**Background**

We make specialist aircraft for film crews, surveyors and network operators, and sell them through dealers. Customers want one machine that lifts a camera or other equipment and streams pictures over the cellular network. The product is a heavy-lift folding quadcopter with a network module, a landing frame and a three-axis camera gimbal.

**Goals**

- Payload of 15 kg for the bare airframe with batteries; module, landing frame and gimbal count as payload. Take-off limit 34.9 kg.
- With all three fitted, at least 6 kg left to that limit.
- Static thrust of at least 1.8 times the take-off limit.
- 50 minutes of hover for the bare airframe without payload.
- Flight at 60 km/h in gusts of 5 m/s.
- One person folds the arms without tools. Folded, with the landing frame off, it fits a circle of 1.0 m. One slipped finger must not release the arms.
- Camera: endless pan, at least 40 degrees of roll and 100 of tilt each way.
- Dealers change blades and gimbal with hand tools.

**Constraints**

- 100 aircraft a year. Making cost at most 15,000 US dollars each.
- Power comes from two existing 44.4 V, 16 Ah packs, 153 x 225 x 75 mm and 4.1 kg each. Any pack must work on either side.
- The camera body is 88 x 88 x 95 mm, 0.72 kg with its lens, with 1/4-20 threads in base and top.
- Landing at 1 m/s at the take-off limit leaves no lasting damage.
- Flight electronics are housed to IP43; the module is sheltered from rain.
- A fault in the camera or network equipment must not cut power to the flight controller.

The designer's answer:

**Lift first**

The take-off limit is 342 N. I aim for twice that, 171 N a rotor, to stay clear of the 1.8 asked. Hover time wants a large disc area, and cost wants few rotors. Eight 607 mm propellers have the same area as four of 858 mm, but need twice the motors, hinges and arms. I take four, but the aircraft can't stay up on three. It could then fall on someone, so the manual forbids flight over people or higher than 120 m, and keeps people 150 m away: from that height, a fall at 60 km/h with 5 m/s of wind carries it 21.7 x 4.95 = 107 m. Whether crews can work at that distance is still to be asked of the buyer; if not, it needs a parachute, which isn't in the model.

At 171 N over 0.578 m² the ideal power is 1.9 kW. I estimate 6.5 N m at 3,750 rpm, or 2.55 kW at the shaft. The direct-drive motor peaks at 8 N m. Hovering at the limit takes half the thrust and so about half the torque: 3.25 N m against 3.5 rated. That is 7% to spare on an estimate, so a hover at the limit must show the windings' heat; if they run too hot, the stator must grow. A gearbox would add wear for nothing.

A rigidly clamped propeller would put a bending moment into the shaft once a turn in fast flight. So each yoke rocks on a cross pin, 12 degrees each way, against two rubber bumpers. I expect about 9 degrees in a gust at speed. The blades are moulded in glass-filled nylon, because their twist would be slow to mill 800 times a year and dealers will want spares. A 90 g blade with its centre 187 mm out pulls 0.09 x 0.187 x 393² = 2.6 kN, which is 21 MPa across its eye, 48 at its bore, and up to 45 in the neck with the thrust's bending. Moist nylon may tire at that, so the root's life has to be proved by spinning, or its walls thickened.

**Four arms on one ring**

Arms that fold down would hang 550 mm under their hinges, some 300 mm below the post's foot, and without its landing frame the aircraft couldn't be set down. Mine fold sideways. The hinges sit at the corners of a square hub, and each arm swings 81 degrees to lie along the next side. The nose of the folded arm then reaches 454 mm from the centre.

Full thrust bends a hinge with 171 x 0.482 = 82 N m. The hub is a box of two 1.21 mm 7075 plates, 54 mm apart between their middles, so each plate takes about 1.5 kN at a hinge. Two 4 mm dowels carry that at 1,500 / (2 x 4 x 1.21) = 155 MPa. Separately jigged holes wouldn't share the load, so plates, hinge blocks and walls are reamed together.

The arm is a 40 x 1 mm tube. At the sleeve's mouth it sees 171 x 363 / 1,165 mm³ = 53 MPa. Carbon tube and plate would be lighter, but the cost aim and the many reamed, pinned joints favour sawn aluminium tube and laser-cut sheet. I pay for that in hover time and payload.

Links join all four arms to a ring on the deck, which turns 59 degrees. Two sprung latches hold it. The second has longer notches, so the ring can start to move after the first is lifted, but can't go on until the second is lifted too.

**What hangs on the rubber**

The gimbal alone is light and would need very soft mounts. I hang the packs with it: their 8.2 kg lower the natural frequency on the same rubber. Six rubber wheels between two rings carry a spider and a post. I estimate a bounce near 22 Hz, against 35 turns a second or more in hover with the gimbal on. The packs sit on a laser-cut tray round the post.

**Touching down**

The frame is a 28 mm beam, two 22 mm rails and four 16 mm legs, all drawn 7075 tube, plus two 6061 braces. It should give about 68 mm in a 1 m/s landing. The energy is 17.5 + 342 x 0.068 = 41 J, so the peak is 1.2 kN, or 300 N a foot. With a wall of 1.5 mm the rail reaches 300 x 513 / 464 mm³ = 332 MPa, against a yield of about 500.

Two feet touching first at 1.5 g try to turn the beam in its clamps with 342 x 1.5 x 0.535 = 275 N m. I don't trust friction with that. A flat key through the beam's middle lies in both saddles and presses the beam's wall with 275,000 / (26.5 x 16 x 1.5) = 432 MPa. Two spring pins hold each outer tee. An upright bolt in the middle would pierce the wall where bending is greatest; the key's slot lies level, in the neutral plane.

The same landing tilts the hub on its rubber, and the isolator's cage must not come down on the packs: a crushed pack can burn. So a rubber sleeve on each of the spider's six arms meets the mouth of its wheel's housing after 7.5 mm; a level landing takes about 5. Even without the sleeve an arm could go only 13.5 mm, and the cage's edge 13.5 x 109 / (84 x cos 30°) = 20 mm. The hub stands high enough to leave 22 mm over the packs' straps; 14 mm lower, it would leave only 8. I expect about 165 of the 275 N m to pass through the spider. That is 165 / 0.17 = 970 N on an arm's end and 970 x 54 / 150 mm³ = 349 MPa, too much for 6061, so the spider is 7075.

**Keeping the camera still**

Pan, roll and tilt use one drive three times: a frameless motor of 0.35 N m, 0.5 at peak, on a hollow shaft in two bearings. Pan is endless through a slip ring. A pin in an arc stops roll at 45 degrees and tilt at 120. The pan arm, the fork and the camera plate have slots for balancing. The camera and cradle, about 1.2 kg, hang 9 mm under the tilt axis: 1.2 x 9.81 x 0.009 = 0.11 N m, a third of the rating. With pan and roll balanced, their motors mainly accelerate the load.

**Power and leads**

Both packs feed two brass bus bars in the hub. Plus is on the same side of both packs and both sockets, and the left socket's leads cross inside the hub, so any pack fits either side. No fuse lies in the rotors' path, where it could drop the aircraft. Two separately fused feeds leave for the power board. One supplies only the flight controller's first 5 V converter; the other supplies module, gimbal and a second 5 V converter. The controller flies on either.

Motor leads run inside the arm tubes and pass the hinge between the root's two lugs, outside the pin, where nothing closes on them. Each arm's plug sits behind a cover on the hub's wall.

**Making and joining**

Plates, links and ring are laser-cut; clamps, blocks and pods are milled; shafts and posts are turned. Noses and fairings are printed. The canopy is vacuum-formed, since 100 a year won't carry so large an injection mould.

The landing frame is clamped up on a flat table, then gimbal, post, tray and isolator follow. The hub's floor is built up and closed with the deck, dowels before screws. Ring, arms, module, packs and propellers come last. A blade comes off with one bolt, the gimbal with three radial screws, and the landing frame with a lever and a thumb screw. For gimbal and landing frame, two connectors are parted first.

**Against the brief**

The model that follows doesn't have the lighter hub and arms that payload and hover time ask for.

- 15 kg payload: missed by 1.1 kg on my cautious sum, so I rate it at 13.9 kg. The bare airframe with packs must weigh 19.9 kg or less; without about 6.5 kg of module, frame and gimbal, 27.5 kg comes down to 21. Hub and arms must lose the difference, probably in carbon at a higher cost, and their pinned joints then have to be tested in it.
- 6 kg left when equipped: to be weighed. The specification carries my cautious sum in aluminium, 27.5 kg, which leaves 7.4 kg.
- Thrust of 1.8 times the limit: 2.0 estimated, to be tested.
- 50 minutes: missed. At the model's 21 kg and 65% overall efficiency the rotors draw about 1.9 kW, and 90% of 1.42 kWh lasts about 40 minutes. Fully equipped I expect about 27. Fifty would take a bare airframe of about 18 kg with packs: will the buyer accept 40?
- 60 km/h in gusts: to be tested. Hard braking from higher speed can reach the teeter stops, so the flight controller limits the lean in braking, and the flight test sets how far.
- Folding: met, 0.91 m, without tools, with two latches.
- Camera: met, endless pan, 45 degrees of roll, 120 of tilt. The 88 mm body has 1 mm each side between the cradle's hubs, and 1/4-20 screws hold its base and top. The camera plate's back edge passes the fork with only about 1.5 mm, so for the full tilt the cradle can't be lowered by more than about 2 mm when balancing.
- Dealer service: met for blades and gimbal. The hub's plates, blocks and walls are a matched set, and a spare has to be reamed in place.
- Packs on either side: met for size and polarity. One pack has a charging lead on its right side, which points inward when that pack sits on the left; its bend there is to be tested.
- 1 m/s landing: to be tested. The key's seat in the beam and the quick release's M5 lever have the least to spare. The isolator's stops are there to keep it off the packs, and nose-first landings must prove them. The camera must be level, and then clears the ground by only about 5 mm, or 3 with the cradle lowered for balance, so the flight controller levels it before touchdown, and the landing test must check that gap.
- IP43: to be tested on the hub. The motor controllers sit outside it, in housings open at the back, so their own cases need that rating too. The canopy shelters the module; the gimbal has no seals.
- Separate flight supply: laid out, not yet shown. A short in the payload feed draws on both packs, and its current has to be worked out against the 1 kA that the fuse breaks, then tried on the bench; if it is higher, the feed needs a fuse that breaks more.
- Cost: not costed. Parts and labour must be added up against the 15,000 dollars before release. Sawn tube, laser-cut plate, four rotors, the repeated gimbal drive and the printed and formed covers keep the cost down. Carbon in hub and arms would add to it.

design.py (build123d, millimetres) builds the pieces and their assembly, and ends with product, the parts list, where each made piece names the folder of its shop programs. Its other words: bodies: what moves as one, the first standing still; joins: how the copies of a body hold; joints: a tree, each at 0 in the pose drawn; stops: copies that meet at the end of a range; loops: pins that close a linkage; springs: their two ends; cables: drawn only; order: each copy with the way it comes from, and how far; show: about six seconds of the product at work; bends: pressed aside as the other moves; carries: the load of its use; yearly: how many are made in a year; spec: the ratings, loads, sizes and flows of such a product; drives: what moves each axis; tools: tool points with their payload; balances: it walks, flies, swims or balances; tolerances: datums, sizes and fits that matter, by piece. Part 1 of 4:

FILE: design.py
"""Heavy-lift folding quadcopter with network module, landing frame and three-axis camera gimbal."""

import math
from contextlib import contextmanager
from functools import cache

from build123d import *


FOIL, LID_T, SKIN, TRAY_T, CAGE_T, LINK_T = 0.61, 0.76, 1.21, 1.9, 3.04, 4.76
PITCH = {2.5: 0.45, 3: 0.5, 4: 0.7, 5: 0.8, 6: 1}
CLEAR = {2.5: 2.9, 3: 3.4, 4: 4.5, 5: 5.5}
SLIT, SLIT_SAW, LEAD_HOLE = 1.2, 32, 4.2
TIGHT_SEAT, TIGHT_SHAFT = 0.007, 0.004  # on the radius, for ball bearings: N7 seats and k5 shafts, which take 0.012 of their C3 clearance
BONDED = 0.015  # on the radius, for the thin 6806 bearings, which retaining compound holds
DOWEL_FIT = 0.02  # a dowel's hole is reamed so much under its size where it is pressed in, and so much over where it slides

# Landing frame
BEAM_Z, HALF_TRACK, HALF_RAIL, SPLAY, BRACE_Z = 424, 372, 365, 22, 68
BEAM_D, RAIL_D, LEG_D, TUBE_WALL, CLAMP_WALL = 28, 22, 16, 1, 2
FRAME_WALL, BRACE_WALL = 1.5, 0.7  # beam and rails take a landing at 1 m/s and 34.9 kg in 68 mm, at 350 MPa
FOOT_T, LUG_R, LUG_OUT, LUG_SEAT = 4, 3.8, 2.5, 4
BRACE_TEE = dict(run=LEG_D, branch=LEG_D, length=30, reach=42, run_lugs=(-7, 7), branch_lugs=(22, 35))
BEAM_TEE = dict(run=RAIL_D, branch=BEAM_D, length=44, reach=58, run_lugs=(-12, 12), branch_lugs=(32, 49))
TEE_PINS, SPRING_PIN_D, SPRING_PIN_L = (24, 40), 6, 35  # two cross pins key each beam tee to the beam, so far from the rail's axis
KEY_W, KEY_L, KEY_T, KEY_LEAD, KEY_PLAY = 16, 44, 8, 1, 0.05  # a flat key lies level through the beam's middle, with its ends between the saddles
KEYWAY, KEYWAY_R = (KEY_W + 0.4, KEY_L + 4, KEY_T + 0.2), 2.5  # deeper than the key, so that the saddles still close on the beam
ELBOW_FACE, ELBOW_NECK = 14, 24
ELBOW_RAIL, ELBOW_LEG, ELBOW_RAIL_LUG, ELBOW_LEG_LUG = (10, 42), (16, 48), 33, 40  # sockets from, to; their pinch screws

# Post, tray and batteries
POST_Z, POST_D, COLLAR_D, PLUG_H, TRAY_Z = 445, 36, 54, 27, 505
POST_BOLTS, TRAY_BOLTS, SADDLE_BOLTS = 28, 46, (12, 18.5)
PLUG_PLAY, PLUG_LEAD = 0.15, (1.5, 7)  # the quick release's play and its lead taper
PINCH_AT, PINCH_SEAT, CATCH_Z = 22.5, 7.5, 14
TRAY_X, TRAY_Y, TRUSS_Y, TRUSS_H, TRUSS_TABS = 206, 124, 63, 26, (-170, -50, 50, 170)
BATTERY, BATTERY_X, STRAP_Y, STRAP_W, STRAP_T = (153, 225, 75), 120, 84, 20, 1.2
STOPS, STOP_H, TRAY_PORT, TIE_X = (185, 118), 16, (30, 30), -305  # a pack has 3 mm of play between its stops
BOOT_AT, BOOT_L, BOOT_DROOP, CHARGE_LEAD = (-102, 56), 58, 12, 11  # where the charging lead leaves the right pack's side
TAILS, TAIL_W, TAIL_T = {-112: "Long strap tail", -134: "Long strap tail", 158: "Short strap tail"}, 12, 2

# Isolator
CAGE_D, CAGE_BORE, CARTRIDGE_H, CARTRIDGE_IN, CARTRIDGE_W, CARTRIDGE_SCREW = 218, 164, 60, 84, 82, (89, 32)
WHEEL_D, WHEEL_T, WHEEL_SHORE, WHEEL_AT, SPIDER_T, SPACER_H = 44, 12, 60, 87, 10, 5
TRAVEL_STOP = (23, 10)  # diameter and length of the rubber sleeve on each of the spider's arms
SPIGOT_D, ACCESS_D = 6, 10.5  # the spacers' spigots; the way of the hub's screws and their driver through tray and lower ring

# Hub
HUB_YAW, HUB_HALF, HUB_H, ARM_Z = -4, 200, 53, 705  # so high that the isolator's cage can't reach the packs
FLOOR_Z, ROOF_Z = ARM_Z - HUB_H / 2, ARM_Z + HUB_H / 2
BELLY_Z, DECK_Z = FLOOR_Z - SKIN, ROOF_Z + SKIN
CAGE_Z = BELLY_Z - SPACER_H - CAGE_T - CARTRIDGE_H / 2
PIVOT, ARM_SWEEP, FOLD, RISE = (225, -174), 9, 81, 4.5
PIN_D, TANG_R, TANG_H, THROAT_H, BLOCK_BACK, BLOCK_NEAR = 10, 18, 32.8, 35.1, 52, -26
TANG_GAP, TANG_WEB = 12, 9  # the tang is sawn into two lugs
BLOCK_SCREWS, BLOCK_DOWELS = [(-45, -15), (-45, 12), (-31, -2)], [(-31, -16), (-31, 11)]
THROAT_WALL, ENTRY, ENTRY_Y, LEAD_Y, WEB_PORT, WEB_PORT_D = 6, (26, 12), -9, -11.5, -10.5, 11.5  # the arm's leads pass between the lugs, outside the pin
WALL_X, WALL_T, WALL_WEB, WALL_ENDS = 197, 7, 1, (-155.5, 172.5)  # half a millimetre at each wall's ends drains the hub
WALL_SCREWS, WALL_DOWELS, WINDOW_AT, WINDOW = (-136, -78, -20, 38, 96, 164), (-107, 9), 96, (64, 29)  # each wall takes 1.4 kN of shear from deck to belly
DOWEL_DEPTH = 11  # one drill and one reamer go through a hub plate and the block or wall behind it
CLOSEOUT_AT, CLOSEOUT_L, CLOSEOUT_H, CLOSEOUT_SCREW = 47, 208, 41, 93
PILLAR_D, INNER_R, INNER_ANGLES, GUIDE_D, GUIDE_ANGLES = 8, 99, (30, 150, 210, 330), 16, (45, 135, 225, 315)
RIB_T, RIB_CHORD, RIB_POST, RIB_END = 8, 5, 9, 185  # four ribs take the isolator's load out to the walls

# Folding ring, links and latches
RING_IN, RING_OUT, RING_PIN, RING_LIFT, LINK_L, LINK_AT, LINK_W, LINK_LIFT, PIVOT_D = 161, 178, 170, 6.5, 300, 126, 9, 5.3, 8.03
RING_Z = DECK_Z + RING_LIFT
RING_TOP, GUIDE_R = RING_Z + LINK_T, RING_IN - GUIDE_D / 2 - 0.2
LATCH_ANGLES, LATCH_PIVOT, LATCH_OPEN, NOTCH_W, NOTCH_R = (55, 235), (177, -58), 6, 6, 174
SAFETY_PLAY = 1.6  # degrees that the ring turns with only the first latch lifted
LATCH_HORN, LATCH_BACK, SPRING_Y, SPRING_D, SPRING_WIRE, SPRING_SEAT, SPRING_FREE = (197, 3), 192, -14, 7.6, 0.8, 4, 21.5  # 5 to 8 N at the tab

# Arm and pod
ARM_D, SLEEVE_D, SOCKET_FROM, SLEEVE_END, COLLAR_W, ROTOR_AT = 40, 45, 56, 120, 16, 483.5
TUBE_PORTS, CANT, CLOCK_PINS = {-128: 20, -12: 16}, 3, (76, 128)  # a dowel clocks the tube in its sleeve, and one the collar on the tube
DRAIN_X, DRAIN_D = 32.5, 5  # rain that follows the leads down the tube leaves at the sleeve's lowest point
ESC, ESC_SCREWS, POD_BRIDGE, POD_PORTS = (74, 34, 10), (33, 11), 3, (-46, -11)  # the motor controller and its seat
POD_ENDS, POD_TOP, POD_LUGS, POD_LUG_Z, POD_SCREWS, POD_SCREW_Z, POD_PIN = (-66, 48), 27, (-34, 2, 38), -25, (-50, 34), 22, (4, 6)
HOUSING_ENDS, HOUSING_W, HOUSING_Z, HOUSING_STEP, HOUSING_DECK = (-76, 50), 50, (17, 44), (-42, 35), 3
NOSE_FACE, NOSE_SCREW, LENS, LENS_R, LENS_Z, LIGHT, LIGHT_X, LIGHT_LEAD_Z = 70, (12, 37), (33, 31, 4.5), 85, 13, (27, 25), 60, 31
FAIRING_ENDS = (-168, -96)

# Rotor motor, from its feet up
MOTOR_D, BELL_BORE, BELL_RIM, BELL_ROOF, BELL_TOP, BELL_SPOKES = 108, 105, 9, 41, 46.8, 8
MOTOR_BOLTS, MAST_BOLTS, SHAFT_D, SEAT_D, BEARING_Z = 40, 31, 12, 24, (7, 34.5)
STATOR_D, STATOR_BORE, STATOR_Z, STATOR_H, AIR_GAP, SLOTS, POLES = 96.2, 34, 17, 20, 0.4, 36, 42
MAST_Z, WAVE_GAP = BELL_TOP + LID_T, 0.6

# Propeller
MAST_D, MAST_FLATS, MAST_FLANGE, TEETER_Z, TEETER_D, CAP_W, CAP_KEY = 22, 14, 4, 38, 8, 10, 1.5
TEETER, MAST_HEAD = 12, 19  # degrees each way, for fast flight with manoeuvres; the mast is so much across inside the yoke
YOKE_X, YOKE_Y, YOKE_Z, TINE, BOLT_X, ROOT_R, ROOT_T, NECK = 21, 15, 14, 4.7, 35, 12, 14, 24
BUMPER_X, BUMPER_D, BUMPER_H, BUMPER_SEAT, BUMPER_SQUEEZE = 18, 7, 12, 5, 0.5  # the seat leaves the bumper room to bulge
CAP_Z = YOKE_Z - BUMPER_SEAT + BUMPER_H - BUMPER_SQUEEZE
SHIM_T, DISC_H, FORK_LEAD = 0.5, 0.6, (3, 0.8)  # a washer on each side of a blade's root, and over it a disc spring that presses with 135 N
FORK, BLADE_BORE, BLADE_DRAFT = ROOT_T / 2 + SHIM_T + DISC_H / 2, 15, 0.02
BLADE_ROOF, BLADE_RIB, CORE_END = 3.5, 4, (64, 22, -28)  # the neck has ribs along its pull, four and then seven
# station, leading edge, trailing edge, thickness, edge thickness, twist; four rotors lift twice the take-off limit of 34.9 kg at 3,750 rpm and 6.5 N m
BLADE = [(NECK, ROOT_R, -ROOT_R, ROOT_T, ROOT_T, 0), (34, 13, -14, 12.4, 9.6, 4), (48, 17, -23, 9.4, 4.6, 13), (70, 24, -41, 4.7, 1.3, 20), (95, 27, -50, 4.3, 1, 20), (118, 27, -50, 4.2, 1, 18),
         (140, 26, -47, 4.2, 1, 15.5), (205, 22, -38, 3.8, 1, 12), (280, 17, -29, 3.2, 1, 9.5), (345, 11, -22, 2.6, 1, 8), (378, 5, -17, 2, 1, 7.5), (394, -3, -12, 1.5, 1, 7)]
ROTOR_POSE = [(90, 90, 90), (5, 90, 90), (90, 90, 90), (114, 97, 74)]

# Network module
MODULE_YAW, POST_H, CANOPY_R, CROWN_R, CANOPY_H, CANOPY_WALL = 10, 40, 216, 146, 87, 1.5
BASE_Z = DECK_Z + POST_H
CANOPY_Z = BASE_Z + SKIN
MODULE_PILLARS = [(x, y) for x in (-88, 88) for y in (-80, 80)]
PADDLES = [(-54, -40, 180, 46), (-54, 40, 180, 40), (54, -40, 0, 46), (54, 40, 55, 46)]  # place, swivel and lean
KNUCKLE_Z, FIN_SCREWS = 35, [(-24, 0), (22, 0)]
# Units in the module: place, size and the pitch of their screws
UNITS = {"Computer": ((0, -72), (104, 80, 14), (92, 68)), "Modem": ((-128, 0), (50, 74, 14), (0, 62)), "Software radio": ((128, 0), (50, 80, 16), (0, 68)), "Converter": ((0, 100), (74, 44, 20), (62, 0))}
COMPASS_AT, STUB_AT = (191, -146), (-169, -152)

# Electrics in the hub
BUS_AT, BUS_GAP, BUS, BUS_PITCH, BUS_BASE_T = (0, 95), 36, (125, 12, 8), 13, 8
POWER_AT, POWER, POWER_HOLES, POWER_LIFT = (0, -95), (100, 76), (92, 68), 10
POWER_PLUGS = {"payload feed": (-33, 31), "flight feed": (-19, 31), "module": (-3, 31), "flight": (17, 31), "backup": (31, 31), "gimbal": (30, -32), "strobe": (6, -32), "pilot": (18, -32)}
CONTROLLER, RADIO_AT, SOCKETS, PORT_D, BELLY_PORT, DECK_PORT = (94, 44, 28), (-120, -20), [(-29, 174), (29, 174)], 16, (60, -30), (0, 45)
PACK_LEAD = 6.5  # 8 AWG silicone wire
SOCKET, SOCKET_H, SOCKET_POLE, ARM_PLUG, ARM_PLUG_Y, FUSE_HOLDER, FUSES_AT = (37, 18), 26, 9.5, (21, 11, 44), -178, (12, 9, 24), (18, 40)
# Leads through the sealed grommets: place in the grommet and diameter
ARM_LEADS, BELLY_LEADS = ((0, 2.15, 4.2), (0, -2.15, 4.2), (3.2, 0, 2.5)), ((-2, 0, 3), (2, 0, 2.5), (0, 3.5, 1.8))
DECK_LEADS = (-3.2, 0, 4), (1, -3.4, 3), (0, 4, 2.5), (4.2, -0.8, 1.8), (3.6, 2.4, 1.8)
RECEIVER_AT, RECEIVER_TURN, STROBE_AT, PILOT_AT, AERIALS = (131, -180), 36, (-183, -146), (-166, -140), [(-74, -180), (164, -180)]

# Gimbal
GIMBAL_YAW, PAN_Z, AXIS_Z, ROLL_X, TILT_X, TRIM, TRIM_SLIDE = 24, 376, 146, 141, -23, 25, 4  # TRIM sets the fork aside to balance the tilt drive, and slots trim it each way
DRIVE_D, DRIVE_L, DRIVE_BOLTS, BACK_H, SPIGOT_TOP, RADIAL_Z, STACK_Z, CASE_TOP, WIRE_BORE = 54, 53.5, 45, 8, 15, 11.5, 20, 46.5, 8
STACK_D, STACK_H, STACK_BORE, MAGNET_BORE, REAR_Z, BOARD_Z, BOARD_D = 50, 14, 35, 26, 8.5, 0.9, 37.6
PHASE_AT, SENSOR_Y, BUSH_L, PAN_SLIDE = (17.5, 330), -32, 2.8, (0, 20)  # the pan arm slides forward under its screws, to balance the pan axis
ROLL, TILT, STOP_R, STOP_PIN, STOP_SLOT, STOP_ANGLES = 45, 120, 24, (2.5, 10), 3, {"roll": 75, "tilt": 165}  # a pin in the shaft's flange runs in an arc of the case
FLANGE_H, GIMBAL_PLUG_H, PLUG_SCREW_Z, PLUG_SCREWS, LEAD_Z, SLIP_RING, SLIP_RING_Z = 8, 20, 13.5, (20, 160, 270), 4, (12.5, 16), 5  # inside the lower saddle
CONNECTOR_L, CONNECTORS = 22, {"Supply connector": ((-72, 13, 391), (40, -20, -31)), "Signal connector": ((86, 24, 421), (0, 0, -1))}  # place and heading
BAR_Z, BAR_T, BAR_W, BARREL_T, FORK_T, FORK_H, SIDE_T = 275, 12, 30, 9, 11.5, 30, 8
CRADLE_Y, CRADLE_HUB, CRADLE_POST, CRADLE_Z, SILL_T, CAMERA_PLATE = 53, 16, 12, (-61, 69), 12, 6.35
CRADLE_END = CRADLE_Y + 7  # sill and top bar swing past the fork's idler side with 2 mm to spare
CAMERA, CAMERA_X, CAMERA_SCREW, SHOE_X, LENS_D, LENS_END = (88, 88, 95), -12, 24, 52, 80, -107
LOOP_Z = 90  # the loop of the camera's lead is dressed low enough to pass the fork at every tilt
FORK_BACK = ROLL_X - DRIVE_L - TILT_X
NEAR_Y, FAR_Y = -CRADLE_Y - CRADLE_HUB / 2 - DRIVE_L, CRADLE_Y + CRADLE_HUB / 2 + 1

X, Y, Z = Vector(1, 0, 0), Vector(0, 1, 0), Vector(0, 0, 1)
LOW, HIGH = (Align.CENTER, Align.CENTER, Align.MIN), (Align.CENTER, Align.CENTER, Align.MAX)
CUT, KEEP = Mode.SUBTRACT, Mode.INTERSECT


def sin(angle):
    return math.sin(math.radians(angle))


def cos(angle):
    return math.cos(math.radians(angle))


def polar(r, angle):
    return r * cos(angle), r * sin(angle)


def swung(point, angle):
    return point[0] * cos(angle) - point[1] * sin(angle), point[0] * sin(angle) + point[1] * cos(angle)


def circle_of(d, count, start=0):
    return [polar(d / 2, start + k * 360 / count) for k in range(count)]


def corners(x, y):
    return sorted({(i * x, j * y) for i in (-1, 1) for j in (-1, 1)})


def about(centre, spots):
    return [(centre[0] + x, centre[1] + y) for x, y in spots]


def fourfold(spots):
    return [swung(spot, 90 * k) for k in range(4) for spot in spots]


def level(spots, z):
    return [(x, y, z) for x, y in spots]


def link_pin(fold):
    """Where an arm's link pin stands in the hub."""
    return about(PIVOT, [polar(LINK_AT, ARM_SWEEP + fold)])[0]


def ring_angle(fold):
    """The angle of the ring's pin that this fold of the arm asks for."""
    x, y = link_pin(fold)
    r = math.hypot(x, y)
    return math.degrees(math.atan2(y, x) + math.acos((RING_PIN**2 + r**2 - LINK_L**2) / (2 * RING_PIN * r)))


RING_TURN = ring_angle(FOLD) - ring_angle(0)
BLADE_FOLD = math.degrees(math.atan2(YOKE_Y, YOKE_X - BOLT_X) - math.asin(ROOT_R / math.hypot(YOKE_Y, YOKE_X - BOLT_X)))
LATCH_STOP = LATCH_PIVOT[0] + swung((LATCH_HORN[0] - LATCH_PIVOT[0], LATCH_HORN[1] - LATCH_PIVOT[1]), -LATCH_OPEN)[0]
LATCH_Z, PIVOT_H = LINK_LIFT + LINK_T / 2, LINK_LIFT + LINK_T + 0.3
LATCH_SCREWS = [(LATCH_STOP + 6, -25), (LATCH_STOP + 6, 1)]
SPRING_L = LATCH_STOP + SPRING_SEAT - LATCH_BACK
LEG_L = (BEAM_Z - (LEG_D / 2) * sin(SPLAY)) / cos(SPLAY)
INNER_PILLARS, GUIDES = [polar(INNER_R, a) for a in INNER_ANGLES], [polar(GUIDE_R, a) for a in GUIDE_ANGLES]
RIB_SCREWS, LATCH_PILLARS = corners(RIB_END, INNER_PILLARS[0][1]), [swung(LATCH_PIVOT, a) for a in LATCH_ANGLES]
CAGE_SCREWS = [swung((CARTRIDGE_SCREW[0], side * CARTRIDGE_SCREW[1]), 60 * k) for k in range(6) for side in (-1, 1)]
PLATE_SCREWS = {4: fourfold(about(PIVOT, BLOCK_SCREWS)) + RIB_SCREWS, 3: fourfold([(WALL_X - WALL_T / 2, y) for y in WALL_SCREWS])}
PLATE_DOWELS = {4: about(PIVOT, BLOCK_DOWELS), 3: [(WALL_X - WALL_T / 2, y) for y in WALL_DOWELS]}
BUS_STUDS, BUS_FIXINGS = [(k - 3.5) * BUS_PITCH for k in range(8)], (-57.5, 57.5)
DRIVE_HOLES = circle_of(DRIVE_BOLTS, 3)


# ---------------------------------------------------------------- features that many pieces share


def outline(points, mode=Mode.ADD):
    """A polygon in the open sketch; a third number rounds that corner."""
    ends, arcs = [], []
    for before, point, after in zip(points[-1:] + points, points, points[1:] + points[:1]):
        corner, radius = Vector(*point[:2]), point[2] if len(point) > 2 else 0
        a, b = (Vector(*before[:2]) - corner).normalized(), (Vector(*after[:2]) - corner).normalized()
        half = math.acos(a.dot(b)) / 2
        ends.append((corner + a * (radius / math.tan(half)), corner + b * (radius / math.tan(half))))
        if radius:
            arcs.append(Edge.make_three_point_arc(ends[-1][0], corner + (a + b).normalized() * (radius / math.sin(half) - radius), ends[-1][1]))
    lines = [Edge.make_line(p[1], q[0]) for p, q in zip(ends, ends[1:] + ends[:1]) if (p[1] - q[0]).length > 1e-6]
    face = Face(Wire(lines + arcs))
    add(face if face.normal_at().Z > 0 else -face, mode=mode)


def discs(spots, d, mode=CUT):
    with Locations(*spots):
        Circle(d / 2, mode=mode)


def tangent(r, point):
    """Where the line from a point on the right of the upright axis touches a circle of radius r on that side."""
    angle = math.degrees(math.atan2(point[1], point[0])) - math.copysign(math.degrees(math.acos(r / math.hypot(*point))), point[1])
    return polar(r, angle)


def teardrop(r, width, out, turn=0):
    """A sleeve's section, drawn out toward +y (turned by turn) to a rib of that width."""
    touch = tangent(r, (width / 2, out))
    Circle(r)
    outline([swung(p, turn) for p in (touch, (width / 2, out), (-width / 2, out), (-touch[0], touch[1]))])


def lug_row(spots, base, centre, radius, ends, far):
    """What is cut from a rib to leave round lugs: the corners of that cut, along the rib and out from the axis."""
    points = [(ends[0], far), (ends[0], base)]
    for s in spots:
        points += [(s - radius, base, 2.5), (s - radius, centre + radius, radius - 0.01), (s + radius, centre + radius, radius - 0.01), (s + radius, base, 2.5)]
    return points + [(ends[1], base), (ends[1], far)]


def holes(spots, along, d, depth):
    with Locations(*[Plane(spot, z_dir=along) for spot in spots]):
        Cylinder(d / 2, depth, align=LOW, mode=CUT)


def tapped(spots, along, d, depth):
    """Blind threads, with the core hole three pitches deeper."""
    holes(spots, along, d, depth)
    holes(spots, along, round(d - PITCH[d], 1), depth + 3 * PITCH[d])


def lathe_outline(profile):
    """(radius, height) corners; a third number chamfers that corner."""
    points = []
    for before, point, after in zip(profile[-1:] + profile, profile, profile[1:] + profile[:1]):
        for other in (before, after) if len(point) > 2 else (None,):
            share = point[2] / math.dist(point[:2], other[:2]) if other else 0
            points.append(tuple(point[i] + share * ((other or point)[i] - point[i]) for i in (0, 1)))
    return points


def turned(profile, axis=Axis.Z, mode=Mode.ADD):
    plane = {"Z": lambda r, h: (r, 0, h), "X": lambda r, h: (h, 0, r)}["Z" if axis.direction.Z else "X"]
    revolve(Face(Wire.make_polygon([plane(r, h) for r, h in lathe_outline(profile)])), axis, mode=mode)


def block(xs, ys, zs, mode=Mode.ADD):
    with Locations((sum(xs) / 2, sum(ys) / 2, sum(zs) / 2)):
        Box(abs(xs[1] - xs[0]), abs(ys[1] - ys[0]), abs(zs[1] - zs[0]), mode=mode)


def tube(d, wall, length):
    with BuildPart() as piece:
        with BuildSketch():
            Circle(d / 2)
            Circle(d / 2 - wall, mode=CUT)
        extrude(amount=length)
    return piece.part


def saw_cut(start, end):
    """The slit that the saw leaves in the plane y = 0, with its centre going from start to end (x, z)."""
    with BuildSketch(Plane.XZ) as sweep:
        with Locations(((start[0] + end[0]) / 2, (start[1] + end[1]) / 2)):
            SlotCenterToCenter(math.dist(start, end), SLIT_SAW, rotation=math.degrees(math.atan2(end[1] - start[1], end[0] - start[0])))
    extrude(sweep.sketch, amount=SLIT / 2, both=True, mode=CUT)


def pinch_holes(spots, d=3, seat=LUG_SEAT, head=6.2):
    """Across a slit at y = 0: spot face at y = seat, clearance hole and thread."""
    out = Y * math.copysign(1, seat)
    holes([(x, seat, z) for x, z in spots], out, head, 20)
    holes([(x, 0, z) for x, z in spots], out, CLEAR[d], abs(seat))
    holes([(x, 0, z) for x, z in spots], -out, d, 20)


# ---------------------------------------------------------------- landing frame


def tee_slits(run, branch, length, reach, **_):
    out = SLIT_SAW / 2 - 1
    return [((-run / 2 - out, -length / 2 - 8), (-run / 2 - out, length / 2 + 8)), ((reach + 8, branch / 2 + out), (run / 2 + CLAMP_WALL + 17, branch / 2 + out))]


def tee_screws(run, branch, run_lugs, branch_lugs, **_):
    return [(-run / 2 - CLAMP_WALL - LUG_OUT, z) for z in run_lugs] + [(x, branch / 2 + CLAMP_WALL + LUG_OUT) for x in branch_lugs]


def tee(**size):
    """The run lies along z, the branch along x; both are slit and pinched."""
    a, b, length, reach = size["run"] / 2 + CLAMP_WALL, size["branch"] / 2 + CLAMP_WALL, size["length"], size["reach"]
    with BuildPart() as piece:
        with BuildSketch():
            teardrop(a, 9, a + LUG_OUT + LUG_R, 90)
        extrude(amount=length / 2, both=True)
        with BuildSketch():
            y, x = tangent(a, (b, a + 1))
            outline([(x, -y), (a + 1, -b), (a + 1, b), (x, y)])
        extrude(amount=b, both=True)
        with BuildSketch(Plane.YZ.offset(a + 1)):
            teardrop(b, 9, b + LUG_OUT + LUG_R)
        extrude(amount=reach - a - 1)
        with BuildSketch(Plane.XZ):
            outline([(-p[1], p[0], *p[2:]) for p in lug_row(size["run_lugs"], a, a + LUG_OUT, LUG_R, (-length, length), 40)])
            outline(lug_row(size["branch_lugs"], b, b + LUG_OUT, LUG_R, (a + 1, reach + 5), 40))
        extrude(amount=20, both=True, mode=CUT)
        holes([(0, 0, -length)], Z, size["run"], 2 * length)
        holes([(a, 0, 0)], X, size["branch"], reach)
        pinch_holes(tee_screws(**size))
        for slit in tee_slits(**size):
            saw_cut(*slit)
    return piece.part


@cache
def make_brace_tee():
    return tee(**BRACE_TEE)


@cache
def make_beam_tee():
    with BuildPart() as piece:
        add(tee(**BEAM_TEE))
        holes([(x, -BEAM_D, 0) for x in TEE_PINS], Y, SPRING_PIN_D, 2 * BEAM_D)
    return piece.part


def on_leg(along, inward):
    """A point of the elbow (x, z), by its distance down the leg and toward the rail's side."""
    return swung((inward, -along), -SPLAY)


ELBOW_SCREW, ELBOW_THUMB = (ELBOW_RAIL_LUG, -RAIL_D / 2 - CLAMP_WALL - LUG_OUT), on_leg(ELBOW_LEG_LUG, LEG_D / 2 + CLAMP_WALL + 3)
ELBOW_SLITS = [((ELBOW_RAIL[1] + 8, -RAIL_D / 2 - 15), (ELBOW_RAIL_LUG - 2, -RAIL_D / 2 - 15)), (on_leg(ELBOW_LEG[1] + 8, LEG_D / 2 + 15), on_leg(ELBOW_LEG_LUG - 3, LEG_D / 2 + 15))]


@cache
def make_elbow():
    """The rail comes from +x; the leg goes down and outward."""
    a, b, face, neck = RAIL_D / 2 + CLAMP_WALL, LEG_D / 2 + CLAMP_WALL, ELBOW_FACE, ELBOW_NECK
    leg = Plane((0, 0, 0), x_dir=Y, z_dir=(-sin(SPLAY), 0, -cos(SPLAY)))
    with BuildPart() as piece:
        with BuildSketch(Plane.XZ):
            outline([(face, a), (-b / cos(SPLAY) + a * math.tan(math.radians(SPLAY)), a, 12), on_leg(neck, -b), on_leg(neck, b), (b / cos(SPLAY) - a * math.tan(math.radians(SPLAY)), -a, 4), (face, -a)])
        extrude(amount=a, both=True)
        with BuildSketch(Plane.YZ):
            teardrop(a, 2 * b, 30, 180)
        extrude(amount=30, both=True, mode=KEEP)
        with BuildSketch(Plane.YZ.offset(face)):
            teardrop(a, 9, a + LUG_OUT + LUG_R, 180)
        extrude(amount=ELBOW_RAIL[1] - face)
        with BuildSketch(leg.offset(neck)):
            teardrop(b, 9, b + 7.5, 0 if leg.y_dir.X > 0 else 180)
        extrude(amount=ELBOW_LEG[1] - neck)
        with BuildSketch(Plane.XZ):
            outline([(p[0], -p[1], *p[2:]) for p in lug_row([ELBOW_RAIL_LUG], a, a + LUG_OUT, LUG_R, (face, 50), 22)])
            outline([(*on_leg(*p[:2]), *p[2:]) for p in lug_row([ELBOW_LEG_LUG], b, b + 3, 4.5, (neck, 55), 19)])
        extrude(amount=20, both=True, mode=CUT)
        holes([(ELBOW_RAIL[0], 0, 0)], X, RAIL_D, 40)
        holes([(-1.5, 0, 0)], X, RAIL_D - 4, 40)
        holes([leg.z_dir * ELBOW_LEG[0]], leg.z_dir, LEG_D, 40)
        pinch_holes([ELBOW_SCREW])
        pinch_holes([ELBOW_THUMB], 4, -5, 8.4)
        for slit in ELBOW_SLITS:
            saw_cut(*slit)
    return piece.part


TUBES = {"Beam": (BEAM_D, 2 * (HALF_TRACK - RAIL_D / 2 - CLAMP_WALL), FRAME_WALL), "Rail": (RAIL_D, 2 * (HALF_RAIL - ELBOW_RAIL[0]), FRAME_WALL),
         "Leg": (LEG_D, round(LEG_L - FOOT_T - ELBOW_LEG[0], 1), TUBE_WALL), "Brace": (LEG_D, 2 * (HALF_TRACK - LEG_D / 2 - CLAMP_WALL), BRACE_WALL)}


def frame_tube(name):
    d, length, wall = TUBES[name]
    return tube(d, wall, length)


@cache
def make_beam():
    """x is up: the key's slot lies in the neutral plane of the bending, and the pins stand upright."""
    middle = TUBES["Beam"][1] / 2
    with BuildPart() as piece:
        add(frame_tube("Beam"))
        with BuildSketch(Plane.XZ), Locations((0, middle)):
            SlotCenterToCenter(KEY_W, KEY_T + KEY_PLAY, rotation=90)
        extrude(amount=BEAM_D, both=True, mode=CUT)
        holes([(-BEAM_D, 0, middle + side * (HALF_TRACK - x)) for side in (-1, 1) for x in TEE_PINS], X, SPRING_PIN_D, 2 * BEAM_D)
    return piece.part


@cache
def make_beam_key():
    """Takes the pitching moment of a landing from the beam into the saddles."""
    with BuildPart() as piece:
        Box(KEY_W, KEY_L, KEY_T)
        chamfer(piece.edges().filter_by(Axis.X), KEY_LEAD)
    return piece.part


@cache
def make_rail():
    return frame_tube("Rail")


@cache
def make_leg():
    return frame_tube("Leg")


@cache
def make_brace():
    return frame_tube("Brace")


# ---------------------------------------------------------------- post, saddles and tray; the saddles' origin is on the beam's axis

R, PLUG_R, PLUG_Z, MOUNT_Z = COLLAR_D / 2, (POST_D - PLUG_PLAY) / 2, POST_Z - BEAM_Z, PAN_Z + FLANGE_H - BEAM_Z
UPPER_SADDLE = [(0, 0.5), (R, 0.5, 0.5), (R, PLUG_Z, 0.5), (PLUG_R, PLUG_Z), (PLUG_R, PLUG_Z + CATCH_Z - 2.5), (16, PLUG_Z + CATCH_Z - 2.5), (16, PLUG_Z + CATCH_Z + 2.5),
                (PLUG_R, PLUG_Z + CATCH_Z + 2.5), (PLUG_R, PLUG_Z + PLUG_H - PLUG_LEAD[1]), (PLUG_R - PLUG_LEAD[0], PLUG_Z + PLUG_H, 0.5), (13.5, PLUG_Z + PLUG_H, 0.5), (13.5, 18), (0, 18)]
SOCKET_R, SADDLE_SEAT = 19, -18
LOWER_SADDLE = [(SOCKET_R, MOUNT_Z, 1), (R + 1, MOUNT_Z, 0.3), (R + 1, MOUNT_Z + 11), (R - 1.5, MOUNT_Z + 11), (R - 1.5, -20), (R, -20), (R, -0.5, 0.5), (0, -0.5), (0, SADDLE_SEAT), (SOCKET_R, SADDLE_SEAT)]
GIMBAL_PLUG = [(17.5, -0.6), (SOCKET_R - 0.05, -0.6, 0.2), (SOCKET_R - 0.05, 0), (R + 1, 0, 1), (R + 1, FLANGE_H, 0.3), (SOCKET_R - 0.05, FLANGE_H), (SOCKET_R - 0.05, GIMBAL_PLUG_H, 1),
               (SLIP_RING[0] / 2 + 0.03, GIMBAL_PLUG_H), (SLIP_RING[0] / 2 + 0.03, GIMBAL_PLUG_H - 3), (12, GIMBAL_PLUG_H - 3), (12, FLANGE_H - 1.5), (17.5, FLANGE_H - 1.5)]
SADDLE_DRIVE_HOLES, PLUG_SEAT, CORE_PORT = circle_of(DRIVE_BOLTS, 3, 270), FLANGE_H - 3.3, 9.6


def keyway():
    with BuildSketch() as pocket:
        RectangleRounded(*KEYWAY[:2], KEYWAY_R)
    extrude(pocket.sketch, amount=KEYWAY[2] / 2, both=True, mode=CUT)


@cache
def make_upper_saddle():
    """Upper half of the beam clamp, with the plug of the quick release."""
    with BuildPart() as piece:
        turned(UPPER_SADDLE)
        holes([(-40, 0, 0)], X, BEAM_D, 80)
        keyway()
        holes(level(corners(*SADDLE_BOLTS), 0), Z, CLEAR[4], PLUG_Z)
        holes(level(corners(*SADDLE_BOLTS), PLUG_Z), -Z, 7.4, 5)
    return piece.part


@cache
def make_lower_saddle():
    """Lower half of the beam clamp, and the payload's socket: 38 mm, with three M4 screws from outside that fit one way round."""
    with BuildPart() as piece:
        turned(LOWER_SADDLE)
        holes([(-40, 0, 0)], X, BEAM_D, 80)
        keyway()
        tapped(level(corners(*SADDLE_BOLTS), -0.5), -Z, 4, 10.5)
        for angle in PLUG_SCREWS:
            holes([(0, 0, MOUNT_Z - FLANGE_H + PLUG_SCREW_Z)], Vector(polar(1, angle)), 4.2, COLLAR_D)
    return piece.part


@cache
def make_gimbal_plug():
    """Origin on the pan drive's back. The gimbal comes off with it while the aircraft stands; it holds the slip ring."""
    with BuildPart() as piece:
        turned(GIMBAL_PLUG)
        holes(level(SADDLE_DRIVE_HOLES, 0), Z, CLEAR[3], FLANGE_H)
        holes(level(SADDLE_DRIVE_HOLES, PLUG_SEAT), Z, 6.2, FLANGE_H)
        holes([(-COLLAR_D, 0, LEAD_Z)], X, LEAD_HOLE, 2 * COLLAR_D)
        holes(level(corners(CORE_PORT, 0), GIMBAL_PLUG_H), -Z, 3.5, 4)
        for angle in PLUG_SCREWS:
            holes([(0, 0, PLUG_SCREW_Z)], Vector(polar(1, angle)), 4, COLLAR_D)
    return piece.part


POST_L, SHELF = CAGE_Z - SPIDER_T / 2 - POST_Z, TRAY_Z - POST_Z
POST = [(POST_D / 2, 0, 1), (R, 0, 0.5), (R, 30), (20.5, 30), (20.5, SHELF - 7), (R, SHELF - 7), (R, SHELF, 0.5), (POST_D / 2, SHELF), (POST_D / 2, POST_L, 0.5), (10, POST_L, 0.5), (10, POST_L - 16),
        (16, POST_L - 16), (16, PLUG_H + 1), (POST_D / 2, PLUG_H + 1)]
POST_SLIT = ((POST_D / 2 + 13, -10), (POST_D / 2 + 13, 34))


@cache
def make_post():
    """Its foot is the slit socket of the quick release."""
    with BuildPart() as piece:
        turned(POST)
        tapped(level(circle_of(POST_BOLTS, 4, 45 + HUB_YAW), POST_L), -Z, 4, 11.5)
        holes(level(circle_of(TRAY_BOLTS, 4, 45), SHELF), -Z, 3, 7)
        pinch_holes([(PINCH_AT, CATCH_Z)], 5, PINCH_SEAT, 10.6)
        holes([(PINCH_AT, PINCH_SEAT + 5.5, CATCH_Z)], Y, 14.5, 20)
        holes([(PINCH_AT, -PINCH_SEAT - 1, CATCH_Z)], -Y, 10.6, 20)
        holes([(*polar(R + 1, 135), CATCH_Z)], -Vector(polar(1, 135)), 4, 12)
        saw_cut(*POST_SLIT)
    return piece.part


STRAP_SLOTS = [(side * (BATTERY_X + edge * (BATTERY[0] + 3) / 2), y) for side in (-1, 1) for edge in (-1, 1) for y in (-STRAP_Y, STRAP_Y)]


@cache
def make_tray():
    with BuildPart() as piece:
        with BuildSketch():
            RectangleRounded(2 * TRAY_X, 2 * TRAY_Y, 12)
            Circle(POST_D / 2 + 0.3, mode=CUT)
            discs(circle_of(TRAY_BOLTS, 4, 45), CLEAR[3])
            discs(corners(*STOPS), CLEAR[4])
            discs([TRAY_PORT], PORT_D)
            for side in (-1, 1):
                for x in (54, 100, 146):
                    for y0, y1 in ((-48, -3), (48, 3), (-68, -108), (68, 108)):  # lattice
                        outline([(side * x, y0, 2), (side * (x + 35), y0, 2), (side * x, y1 + math.copysign(5, y0 - y1), 2)], CUT)
                        outline([(side * (x + 40), y1, 2), (side * (x + 5), y1, 2), (side * (x + 40), y0 - math.copysign(5, y0 - y1), 2)], CUT)
            access = [swung(spot, HUB_YAW) for spot in INNER_PILLARS]
            discs(access, ACCESS_D + 8, Mode.ADD)
            discs(access, ACCESS_D)
            with Locations((0, -90), (0, 90)):
                RectangleRounded(64, 42, 8, mode=CUT)
            with Locations(*STRAP_SLOTS):
                RectangleRounded(3, STRAP_W + 2, 1, mode=CUT)
            with Locations(*[(x, y) for x in TRUSS_TABS for y in (-TRUSS_Y, TRUSS_Y)]):
                Rectangle(20.6, TRAY_T + 0.5, mode=CUT)
            with Locations(*[(x, 5 - TRAY_Y) for x in TAILS]):
                Rectangle(TAIL_W + 0.4, TAIL_T + 0.2, mode=CUT)
        extrude(amount=TRAY_T)
    return piece.part


@cache
def make_truss():
    """Stands on edge under the tray; y = 0 is the tray's underside."""
    bay = 26
    with BuildPart() as piece:
        with BuildSketch():
            outline([(-196, 0), (-196, -6, 2), (-176, -TRUSS_H, 4), (176, -TRUSS_H, 4), (196, -6, 2), (196, 0)])
            with Locations(*[(x, TRAY_T / 2 - 0.1) for x in TRUSS_TABS]):
                Rectangle(20, TRAY_T - 0.2)
            for k in range(-12, 13):
                top, tip = (-3, 3 - TRUSS_H) if k % 2 else (3 - TRUSS_H, -3)
                outline([(k * bay / 2 - 10.5, top, 1), (k * bay / 2 + 10.5, top, 1), (k * bay / 2, tip + math.copysign(2, top - tip), 1)], CUT)
        extrude(amount=TRAY_T)
    return piece.part

@cache
def make_battery_stop():
    with BuildPart() as piece:
        turned(pillar_profile(STOP_H))
        holes([(0, 0, 0)], Z, 4, STOP_H)
    return piece.part


def strap_tail(length):
    """A rubber pull strap that hangs in the tray between its head and two barbs; y = 0 is the tray's top."""
    with BuildPart() as piece:
        with BuildSketch():
            half = [(9, 5, 1.5), (9, 0), (TAIL_W / 2, 0), (TAIL_W / 2, -TRAY_T - 0.2), (TAIL_W / 2 + 1, -TRAY_T - 0.2), (TAIL_W / 2, -8), (TAIL_W / 2, -length, 5)]
            outline([(-p[0], *p[1:]) for p in half] + half[::-1])
            discs([(0, 8 - length), (0, 22 - length)], 4.5)
        extrude(amount=TAIL_T)
    return piece.part


@cache
def make_long_strap_tail():
    return strap_tail(108)


@cache
def make_short_strap_tail():
    return strap_tail(66)


# ---------------------------------------------------------------- isolator


def cage_ring(hole):
    with BuildPart() as piece:
        with BuildSketch():
            Circle(CAGE_D / 2)
            Circle(CAGE_BORE / 2, mode=CUT)
            discs(CAGE_SCREWS, CLEAR[3])
            discs(INNER_PILLARS, hole)
            with PolarLocations(95, 6):
                SlotOverall(44, 12, rotation=90, mode=CUT)
        extrude(amount=CAGE_T)
    return piece.part


@cache
def make_cage_ring():
    return cage_ring(SPIGOT_D + 0.2)


@cache
def make_lower_cage_ring():
    return cage_ring(ACCESS_D)


CAGE_SPACER = [(2.15, -2.6), (SPIGOT_D / 2, -2.6, 0.5), (SPIGOT_D / 2, 0), (5, 0), (5, SPACER_H), (SPIGOT_D / 2, SPACER_H), (SPIGOT_D / 2, SPACER_H + 1), (2.15, SPACER_H + 1)]


@cache
def make_cage_spacer():
    """Bonded under the belly plate; its longer spigot leads the hub into the isolator's ring."""
    with BuildPart() as piece:
        turned(CAGE_SPACER)
    return piece.part


CARTRIDGE_PILOT = (1.25, 1.1, 11.5)  # radius at the mouth and at the floor, and depth


@cache
def make_cartridge():
    """Drawn about the post's axis: an open box with a cup for the wheel, two ribs and four screw bosses."""
    half, rim, wall, (x, y) = CARTRIDGE_W / 2, CAGE_D / 2 - 3, 3, CARTRIDGE_SCREW
    with BuildPart() as piece:
        with BuildSketch():
            outline([(CARTRIDGE_IN, -half), (rim + 1, 0.4 - half), (rim + 1, half - 0.4), (CARTRIDGE_IN, half)])
            Circle(rim, mode=KEEP)
        extrude(amount=CARTRIDGE_H / 2, both=True)
        with BuildSketch(Plane.YZ.offset(WHEEL_AT)):
            RectangleRounded(CARTRIDGE_W - 2 * wall, CARTRIDGE_H - 2 * wall + 0.4, 1.5)
            Circle(WHEEL_D / 2 + wall - 0.2, mode=CUT)
            Rectangle(2.4, CARTRIDGE_H, mode=CUT)
            with Locations(*corners(y, CARTRIDGE_H / 2)):
                RectangleRounded(6, 27, 1.5, mode=CUT)
        extrude(amount=rim - WHEEL_AT + 1, taper=-0.7, mode=CUT)
        with BuildSketch(Plane.YZ.offset(x + 3)):
            with Locations(*corners(y, CARTRIDGE_H / 2 - wall - 7)):
                Rectangle(8, 14.4)
        extrude(amount=20, taper=-0.7, mode=CUT)
        turned([(0, CARTRIDGE_IN), (WHEEL_D / 2 - 3, CARTRIDGE_IN), (WHEEL_D / 2 - 3, WHEEL_AT), (WHEEL_D / 2 - 0.15, WHEEL_AT), (WHEEL_D / 2 + 0.1, rim + 1), (0, rim + 1)], Axis.X, CUT)
        with Locations(*[Plane((x, k * y, side * CARTRIDGE_H / 2), z_dir=-side * Z) for k, side in corners(1, 1)]):
            Cone(*CARTRIDGE_PILOT, align=LOW, mode=CUT)
    return piece.part


@cache
def make_rubber_wheel():
    """60 Shore A, on which the lower stack bounces at about 22 Hz, under the rotors' 35 Hz, and a landing at 1 m/s leaves the cage 17 mm over the packs."""
    with BuildPart() as piece:
        with BuildSketch():
            Circle(WHEEL_D / 2 + 0.3)
            Circle(3, mode=CUT)
            discs(circle_of(26, 6), 10.2)
        extrude(amount=WHEEL_T)
    return piece.part


@cache
def make_travel_stop():
    """Cut from 10 mm sheet; it sits on the end of a spider's arm, and meets the mouth of the cartridge after 7.5 mm of travel."""
    with BuildPart() as piece:
        with BuildSketch(Plane.YZ):
            Circle(TRAVEL_STOP[0] / 2)
            Rectangle(9.04, SPIDER_T + 0.04, mode=CUT)
        extrude(amount=TRAVEL_STOP[1])
    return piece.part


@cache
def make_spider():
    with BuildPart() as piece:
        with BuildSketch():
            root = 4.5 / math.tan(math.radians(30))
            outline([(*swung(p[:2], 60 * k), *p[2:]) for k in range(6) for p in ((WHEEL_AT, -4.5), (WHEEL_AT, 4.5), (root, 4.5, 14))])
            Circle(8, mode=CUT)
            discs(circle_of(POST_BOLTS, 4, 45), CLEAR[4])
        extrude(amount=SPIDER_T / 2, both=True)
        for spot in circle_of(2 * WHEEL_AT, 6):
            tapped([spot], -Vector(spot), 5, 12)
    return piece.part


# ---------------------------------------------------------------- hub


def hub_outline():
    """A square with an ear over each hinge."""
    low, high, tip = PIVOT[1] + BLOCK_NEAR, PIVOT[1] + TANG_R, PIVOT[0] + TANG_R
    ear = [(PIVOT[0] - TANG_R, low), (tip, PIVOT[1] - TANG_R, 15), (tip, high, TANG_R - 0.5), (HUB_HALF, high, 2)]
    outline([(*swung(p[:2], 90 * k), *p[2:]) for k in range(4) for p in ear])
    discs(fourfold([PIVOT]), PIN_D + 0.6)
    discs(PLATE_SCREWS[4] + INNER_PILLARS + GUIDES + LATCH_PILLARS, CLEAR[4])
    discs(PLATE_SCREWS[3], CLEAR[3])
    for d, spots in PLATE_DOWELS.items():
        discs(fourfold(spots), d + DOWEL_FIT)


BUS_BASE_SCREWS, SOCKET_SCREWS = about(BUS_AT, [(-54, 0), (54, 0)]), [(-23, 0), (23, 0)]
POWER_SCREWS, PILOT_SCREWS = about(POWER_AT, corners(POWER_HOLES[0] / 2, POWER_HOLES[1] / 2)), [(-11, 0), (11, 0)]
RECEIVER_SCREWS = about(RECEIVER_AT, [swung((x, 0), RECEIVER_TURN) for x in (-12, 12)])


@cache
def make_belly_plate():
    with BuildPart() as piece:
        with BuildSketch():
            hub_outline()
            discs([BELLY_PORT], PORT_D)
            discs(INNER_PILLARS, SPIGOT_D + 0.2)
            discs(POWER_SCREWS + BUS_BASE_SCREWS + about(PILOT_AT, PILOT_SCREWS) + [s for at in SOCKETS for s in about(at, SOCKET_SCREWS)], CLEAR[3])
            discs(AERIALS + [PILOT_AT], 6.5)  # antenna ports, 1/4-36
            with Locations(*SOCKETS):
                RectangleRounded(SOCKET[0] + 0.5, SOCKET[1] + 0.5, 2, mode=CUT)
        extrude(amount=SKIN)
    return piece.part


@cache
def make_deck_plate():
    with BuildPart() as piece:
        with BuildSketch():
            hub_outline()
            discs([DECK_PORT], PORT_D)
            discs([swung(s, a) for a in LATCH_ANGLES for s in LATCH_SCREWS] + RECEIVER_SCREWS + about(STROBE_AT, [(0, -8), (0, 8)]), CLEAR[3])
            discs([RECEIVER_AT, STROBE_AT], 5.5)
        extrude(amount=SKIN)
    return piece.part


@cache
def make_hinge_block():
    """Origin on the hinge pin. The throat's flat wall stops the arm, open and folded."""
    with BuildPart() as piece:
        with BuildSketch():
            outline([(-BLOCK_BACK, BLOCK_NEAR), (-TANG_R, BLOCK_NEAR), (TANG_R, -TANG_R, 15), (TANG_R, TANG_R, TANG_R - 0.5), (-BLOCK_BACK, TANG_R)])
            Circle(PIN_D / 2, mode=CUT)
            discs(BLOCK_SCREWS, 4)
            discs(BLOCK_DOWELS, 4 - DOWEL_FIT)
        extrude(amount=HUB_H / 2, both=True)
        block((-TANG_R, 30), (-40, 40), (-THROAT_H / 2, THROAT_H / 2), CUT)
        with BuildSketch(Plane.YZ.offset(-TANG_R - THROAT_WALL)):  # open only toward the inside of the hub
            outline([(y, side * (HUB_H / 2 - 6), 6.5) for y, side in ((BLOCK_NEAR + 3.5, -1), (TANG_R - 2, -1), (TANG_R - 2, 1), (BLOCK_NEAR + 3.5, 1))])
        extrude(amount=-BLOCK_BACK, mode=CUT)
        with BuildSketch(Plane.YZ.offset(-TANG_R)), Locations((ENTRY_Y, 0)):  # the arm's plug passes through
            RectangleRounded(*ENTRY, 5.2)
        extrude(amount=-THROAT_WALL, mode=CUT)
    return piece.part


PIN_L = HUB_H + 2 * SKIN - 0.2
PIN_R, RELIEF, PIN_BORE = PIN_D / 2 - 0.01, 0.9, (6, 36)
HINGE_PIN = [(0, -11), (7, -11), (10, -6), (10, 0), (PIN_R - 0.2, 0), (PIN_R - 0.2, RELIEF), (PIN_R, RELIEF), (PIN_R, PIN_L, 0.5), (0, PIN_L)]


@cache
def make_hinge_pin():
    with BuildPart() as piece:
        turned(HINGE_PIN)
        tapped([(0, 0, PIN_L)], -Z, 5, 11)
        holes([(0, 0, PIN_BORE[1])], -Z, PIN_BORE[0], PIN_L)  # hollow
    return piece.part


@cache
def make_side_wall():
    """Outer face at z = 0. A shear web, closed but for the window through which an arm's plug is reached."""
    left, right = CLOSEOUT_AT - CLOSEOUT_SCREW, CLOSEOUT_AT + CLOSEOUT_SCREW
    with BuildPart() as piece:
        block(WALL_ENDS, (-HUB_H / 2, HUB_H / 2), (-WALL_T, 0))
        with BuildSketch(Plane.XY.offset(-WALL_WEB)):
            for a, b in ((WALL_ENDS[0] + 2, left - 4), (left + 4, right - 4), (right + 4, WALL_ENDS[1] - 2)):
                with Locations(((a + b) / 2, 0)):
                    RectangleRounded(b - a, HUB_H - 9, 5)
        extrude(amount=-WALL_T, mode=CUT)
        with BuildSketch():
            with Locations((WINDOW_AT, 0)):
                RectangleRounded(*WINDOW, 10)
            discs([(left, 0), (right, 0)], 3, Mode.ADD)
        extrude(amount=-WALL_T, mode=CUT)
        for side in (-1, 1):
            holes([(x, side * HUB_H / 2, -WALL_T / 2) for x in WALL_SCREWS], -side * Y, 3, 8)
            holes([(x, side * HUB_H / 2, -WALL_T / 2) for x in WALL_DOWELS], -side * Y, 3 - DOWEL_FIT, 8)
    return piece.part


@cache
def make_closeout():
    """The raised service cover of a side wall, with its louvres and door."""
    def hexagon(inset):
        x, y = CLOSEOUT_L / 2 - inset, CLOSEOUT_H / 2 - inset
        return [(-x, 0), (15 - x, -y), (x - 15, -y), (x, 0), (x - 15, y), (15 - x, y)]

    with BuildPart() as piece:
        for z, inset in ((0, 0), (1, 0.03), (4, 3)):
            with BuildSketch(Plane.XY.offset(z)):
                outline(hexagon(inset))
        loft(ruled=True)
        with BuildSketch(Plane.XY.offset(2)):
            with Locations((-50, 0)), GridLocations(6, 0, 11, 1):
                SlotOverall(24, 3, rotation=90)
            with Locations((40, 0)):
                RectangleRounded(86, 26, 3)
            discs(corners(CLOSEOUT_SCREW, 0), 6.5, Mode.ADD)
        extrude(amount=5, mode=CUT)
        holes(level(corners(CLOSEOUT_SCREW, 0), 0), Z, CLEAR[3], 5)
    return piece.part


def pillar_profile(length):
    return [(0, 0), (PILLAR_D / 2, 0, 0.3), (PILLAR_D / 2, length, 0.3), (0, length)]


def pillar(length):
    with BuildPart() as piece:
        turned(pillar_profile(length))
        tapped([(0, 0, 0)], Z, 4, 10)
        tapped([(0, 0, length)], -Z, 4, 10)
    return piece.part


@cache
def make_hub_pillar():
    return pillar(HUB_H)


@cache
def make_hub_rib():
    """Stands between the plates, from a screw of the isolator (x = 0) out to a side wall; cables pass through it."""
    span = RIB_END - INNER_PILLARS[0][0]
    with BuildPart() as piece:
        with BuildSketch(Plane.XZ), Locations((span / 2, HUB_H / 2)):
            Rectangle(span + RIB_POST, HUB_H)
            RectangleRounded(span - RIB_POST, HUB_H - 2 * RIB_CHORD, 5, mode=CUT)
            RectangleRounded(span, HUB_H - 28, 5, mode=CUT)
        extrude(amount=RIB_T / 2, both=True)
        for z, way in ((0, Z), (HUB_H, -Z)):
            tapped([(0, 0, z), (span, 0, z)], way, 4, 9)
    return piece.part


@cache
def make_bus_bar():
    with BuildPart() as piece:
        Box(*BUS, align=LOW)
        holes([(x, 0, 0) for x in BUS_STUDS], Z, 5, BUS[2])
        holes([(x, 0, 0) for x in BUS_FIXINGS], Z, CLEAR[3], BUS[2])
    return piece.part


@cache
def make_bus_base():
    with BuildPart() as piece:
        with BuildSketch():
            RectangleRounded(BUS[0] + 4, BUS_GAP + BUS[1] + 4, 4)
            RectangleRounded(80, BUS_GAP - BUS[1] - 4, 5, mode=CUT)
            discs([(x, y) for x in BUS_FIXINGS for y in (-BUS_GAP / 2, BUS_GAP / 2)] + about((-BUS_AT[0], -BUS_AT[1]), BUS_BASE_SCREWS), 3)
        extrude(amount=BUS_BASE_T)
        holes([(x, y, BUS_BASE_T) for x in BUS_STUDS for y in (-BUS_GAP / 2, BUS_GAP / 2)], -Z, 6.2, 1.5)  # room for the terminal screws' tips
    return piece.part


@cache
def make_power_board():
    with BuildPart() as piece:
        with BuildSketch():
            Rectangle(*POWER)
            discs(corners(POWER_HOLES[0] / 2, POWER_HOLES[1] / 2), 3.2)
        extrude(amount=1.6)
    return piece.part


# ---------------------------------------------------------------- folding ring


@cache
def make_folding_ring():
    """A notch for each latch with the arms open, and one with them folded. The second latch is a safety catch, and its notches are longer:
    one hand lifts the first latch, the other starts the arm, and that latch then rides on the rim while the first hand lifts the second."""
    notches = [(angle - turn, way * play) for angle, play in zip(LATCH_ANGLES, (0, SAFETY_PLAY)) for turn, way in ((0, -1), (RING_TURN, 1))]
    busy = [angle for angle, _ in notches] + [ring_angle(0) + 90 * k for k in range(4)]
    with BuildPart() as piece:
        with BuildSketch():
            Circle(RING_OUT)
            Circle(RING_IN, mode=CUT)
            discs(circle_of(2 * RING_PIN, 4, ring_angle(0)), 4)
            for angle, play in notches:
                with Locations(*[Rot(0, 0, a) * Pos(NOTCH_R + 5, 0) for a in {angle, angle + play}]):
                    Rectangle(10, NOTCH_W, mode=CUT)
            for angle in range(0, 360, 10):  # lightening slots
                if all(cos(angle - other) < cos(8) for other in busy):
                    with Locations(Rot(0, 0, angle) * Pos((RING_IN + RING_OUT) / 2, 0)):
                        SlotOverall(25, 7, rotation=90, mode=CUT)
        extrude(amount=LINK_T)
    return piece.part


GUIDE_H = RING_LIFT + LINK_T + 0.4
RING_GUIDE = [(2.25, 0), (13, 0, 0.3), (13, RING_LIFT), (GUIDE_D / 2, RING_LIFT), (GUIDE_D / 2, GUIDE_H, 0.3), (2.25, GUIDE_H)]
GUIDE_CAP = [(2.25, 0), (10.3, 0), (10.3, 2, 0.5), (2.25, 2)]


@cache
def make_ring_guide():
    with BuildPart() as piece:
        turned(RING_GUIDE)
    return piece.part


@cache
def make_guide_cap():
    with BuildPart() as piece:
        turned(GUIDE_CAP)
    return piece.part


PIVOT_POST = [(CLEAR[4] / 2, 0), (6, 0, 0.3), (6, LINK_LIFT, 0.3), (3.99, LINK_LIFT), (3.99, PIVOT_H, 0.3), (CLEAR[4] / 2, PIVOT_H)]


@cache
def make_pivot_post():
    """Carries a link or a latch. It shifts on its screw, to be set with the arms hard against their stops."""
    with BuildPart() as piece:
        turned(PIVOT_POST)
    return piece.part


@cache
def make_link():
    eye = PIVOT_D / 2 + 4
    with BuildPart() as piece:
        with BuildSketch():
            half = [(-eye, -eye, eye - 0.1), (8, -eye, 6), (22, -LINK_W / 2, 20), (LINK_L - 22, -LINK_W / 2, 20), (LINK_L - 8, -eye, 6), (LINK_L + eye, -eye, eye - 0.1)]
            outline(half + [(x, -y, r) for x, y, r in reversed(half)])
            discs([(0, 0), (LINK_L, 0)], PIVOT_D)
        extrude(amount=LINK_T)
    return piece.part


@cache
def make_latch():
    """Drawn about the ring's centre: tooth, finger tab, stop horn and the spigot for its spring."""
    x, y, tooth = *LATCH_PIVOT, NOTCH_W / 2 - 0.3
    with BuildPart() as piece:
        with BuildSketch():
            outline([(x - 9.8, y - 7, 6), (x + 5.5, y - 9.5, 6), (LATCH_BACK, -30, 20), (LATCH_BACK, SPRING_Y - 1.7), (LATCH_BACK + 5, SPRING_Y - 1.7), (LATCH_BACK + 5, SPRING_Y + 1.7), (LATCH_BACK, SPRING_Y + 1.7),
                     (LATCH_BACK, -4, 1), (LATCH_HORN[0], -2, 1), LATCH_HORN, (LATCH_BACK, 9, 3), (LATCH_BACK + 3, 30, 3), (LATCH_BACK - 5, 31, 3), (RING_OUT + 3, 10, 5), (RING_OUT + 3, tooth), (NOTCH_R, tooth, 0.5),
                     (NOTCH_R, -tooth, 0.5), (RING_OUT + 3, -tooth), (RING_OUT + 1, -28, 30)])
            discs([LATCH_PIVOT], PIVOT_D)
        extrude(amount=LINK_T)
    return piece.part


@cache
def make_latch_block():
    """Seats the latch's spring and stops the latch."""
    with BuildPart() as piece:
        with BuildSketch():
            with Locations((LATCH_STOP + 6, -12)):
                RectangleRounded(12, 36, 1)
        extrude(amount=13)
        holes([(LATCH_STOP, SPRING_Y, LATCH_Z)], X, SPRING_D + 0.6, SPRING_SEAT)
        tapped(level(LATCH_SCREWS, 0), Z, 3, 8)
    return piece.part


@cache
def make_latch_spring():
    return tube(SPRING_D, SPRING_WIRE, SPRING_L)


# ---------------------------------------------------------------- arm; x runs along the tube from the hinge

SR = SLEEVE_D / 2
ROOT_SLEEVE = [(0, -24), (SR, -24), (SR, 46), (SR - 0.7, 46), (SR - 0.7, 72), (SR, 72), (SR, 80), (SR - 0.7, 80), (SR - 0.7, 112), (SR, 112), (SR, SLEEVE_END, 0.5), (ARM_D / 2 + 0.1, SLEEVE_END, 0.5),
               (ARM_D / 2 + 0.1, SOCKET_FROM), (19.5, SOCKET_FROM), (19.5, 29), (13, 29), (13, 13), (0, 13)]
LEVEL = Plane(Rot(0, RISE, 0))  # the hinge's own plane, seen from the rising tube
CLOCK_WAYS = {hand: Vector(0, hand * cos(CANT), sin(CANT)) for hand in (-1, 1)}  # where the tube's cross hole points, for each hand of its motor


def clock_holes(x):
    for way in CLOCK_WAYS.values():
        holes([(x, 0, 0)], way, 3 + DOWEL_FIT, SLEEVE_D)
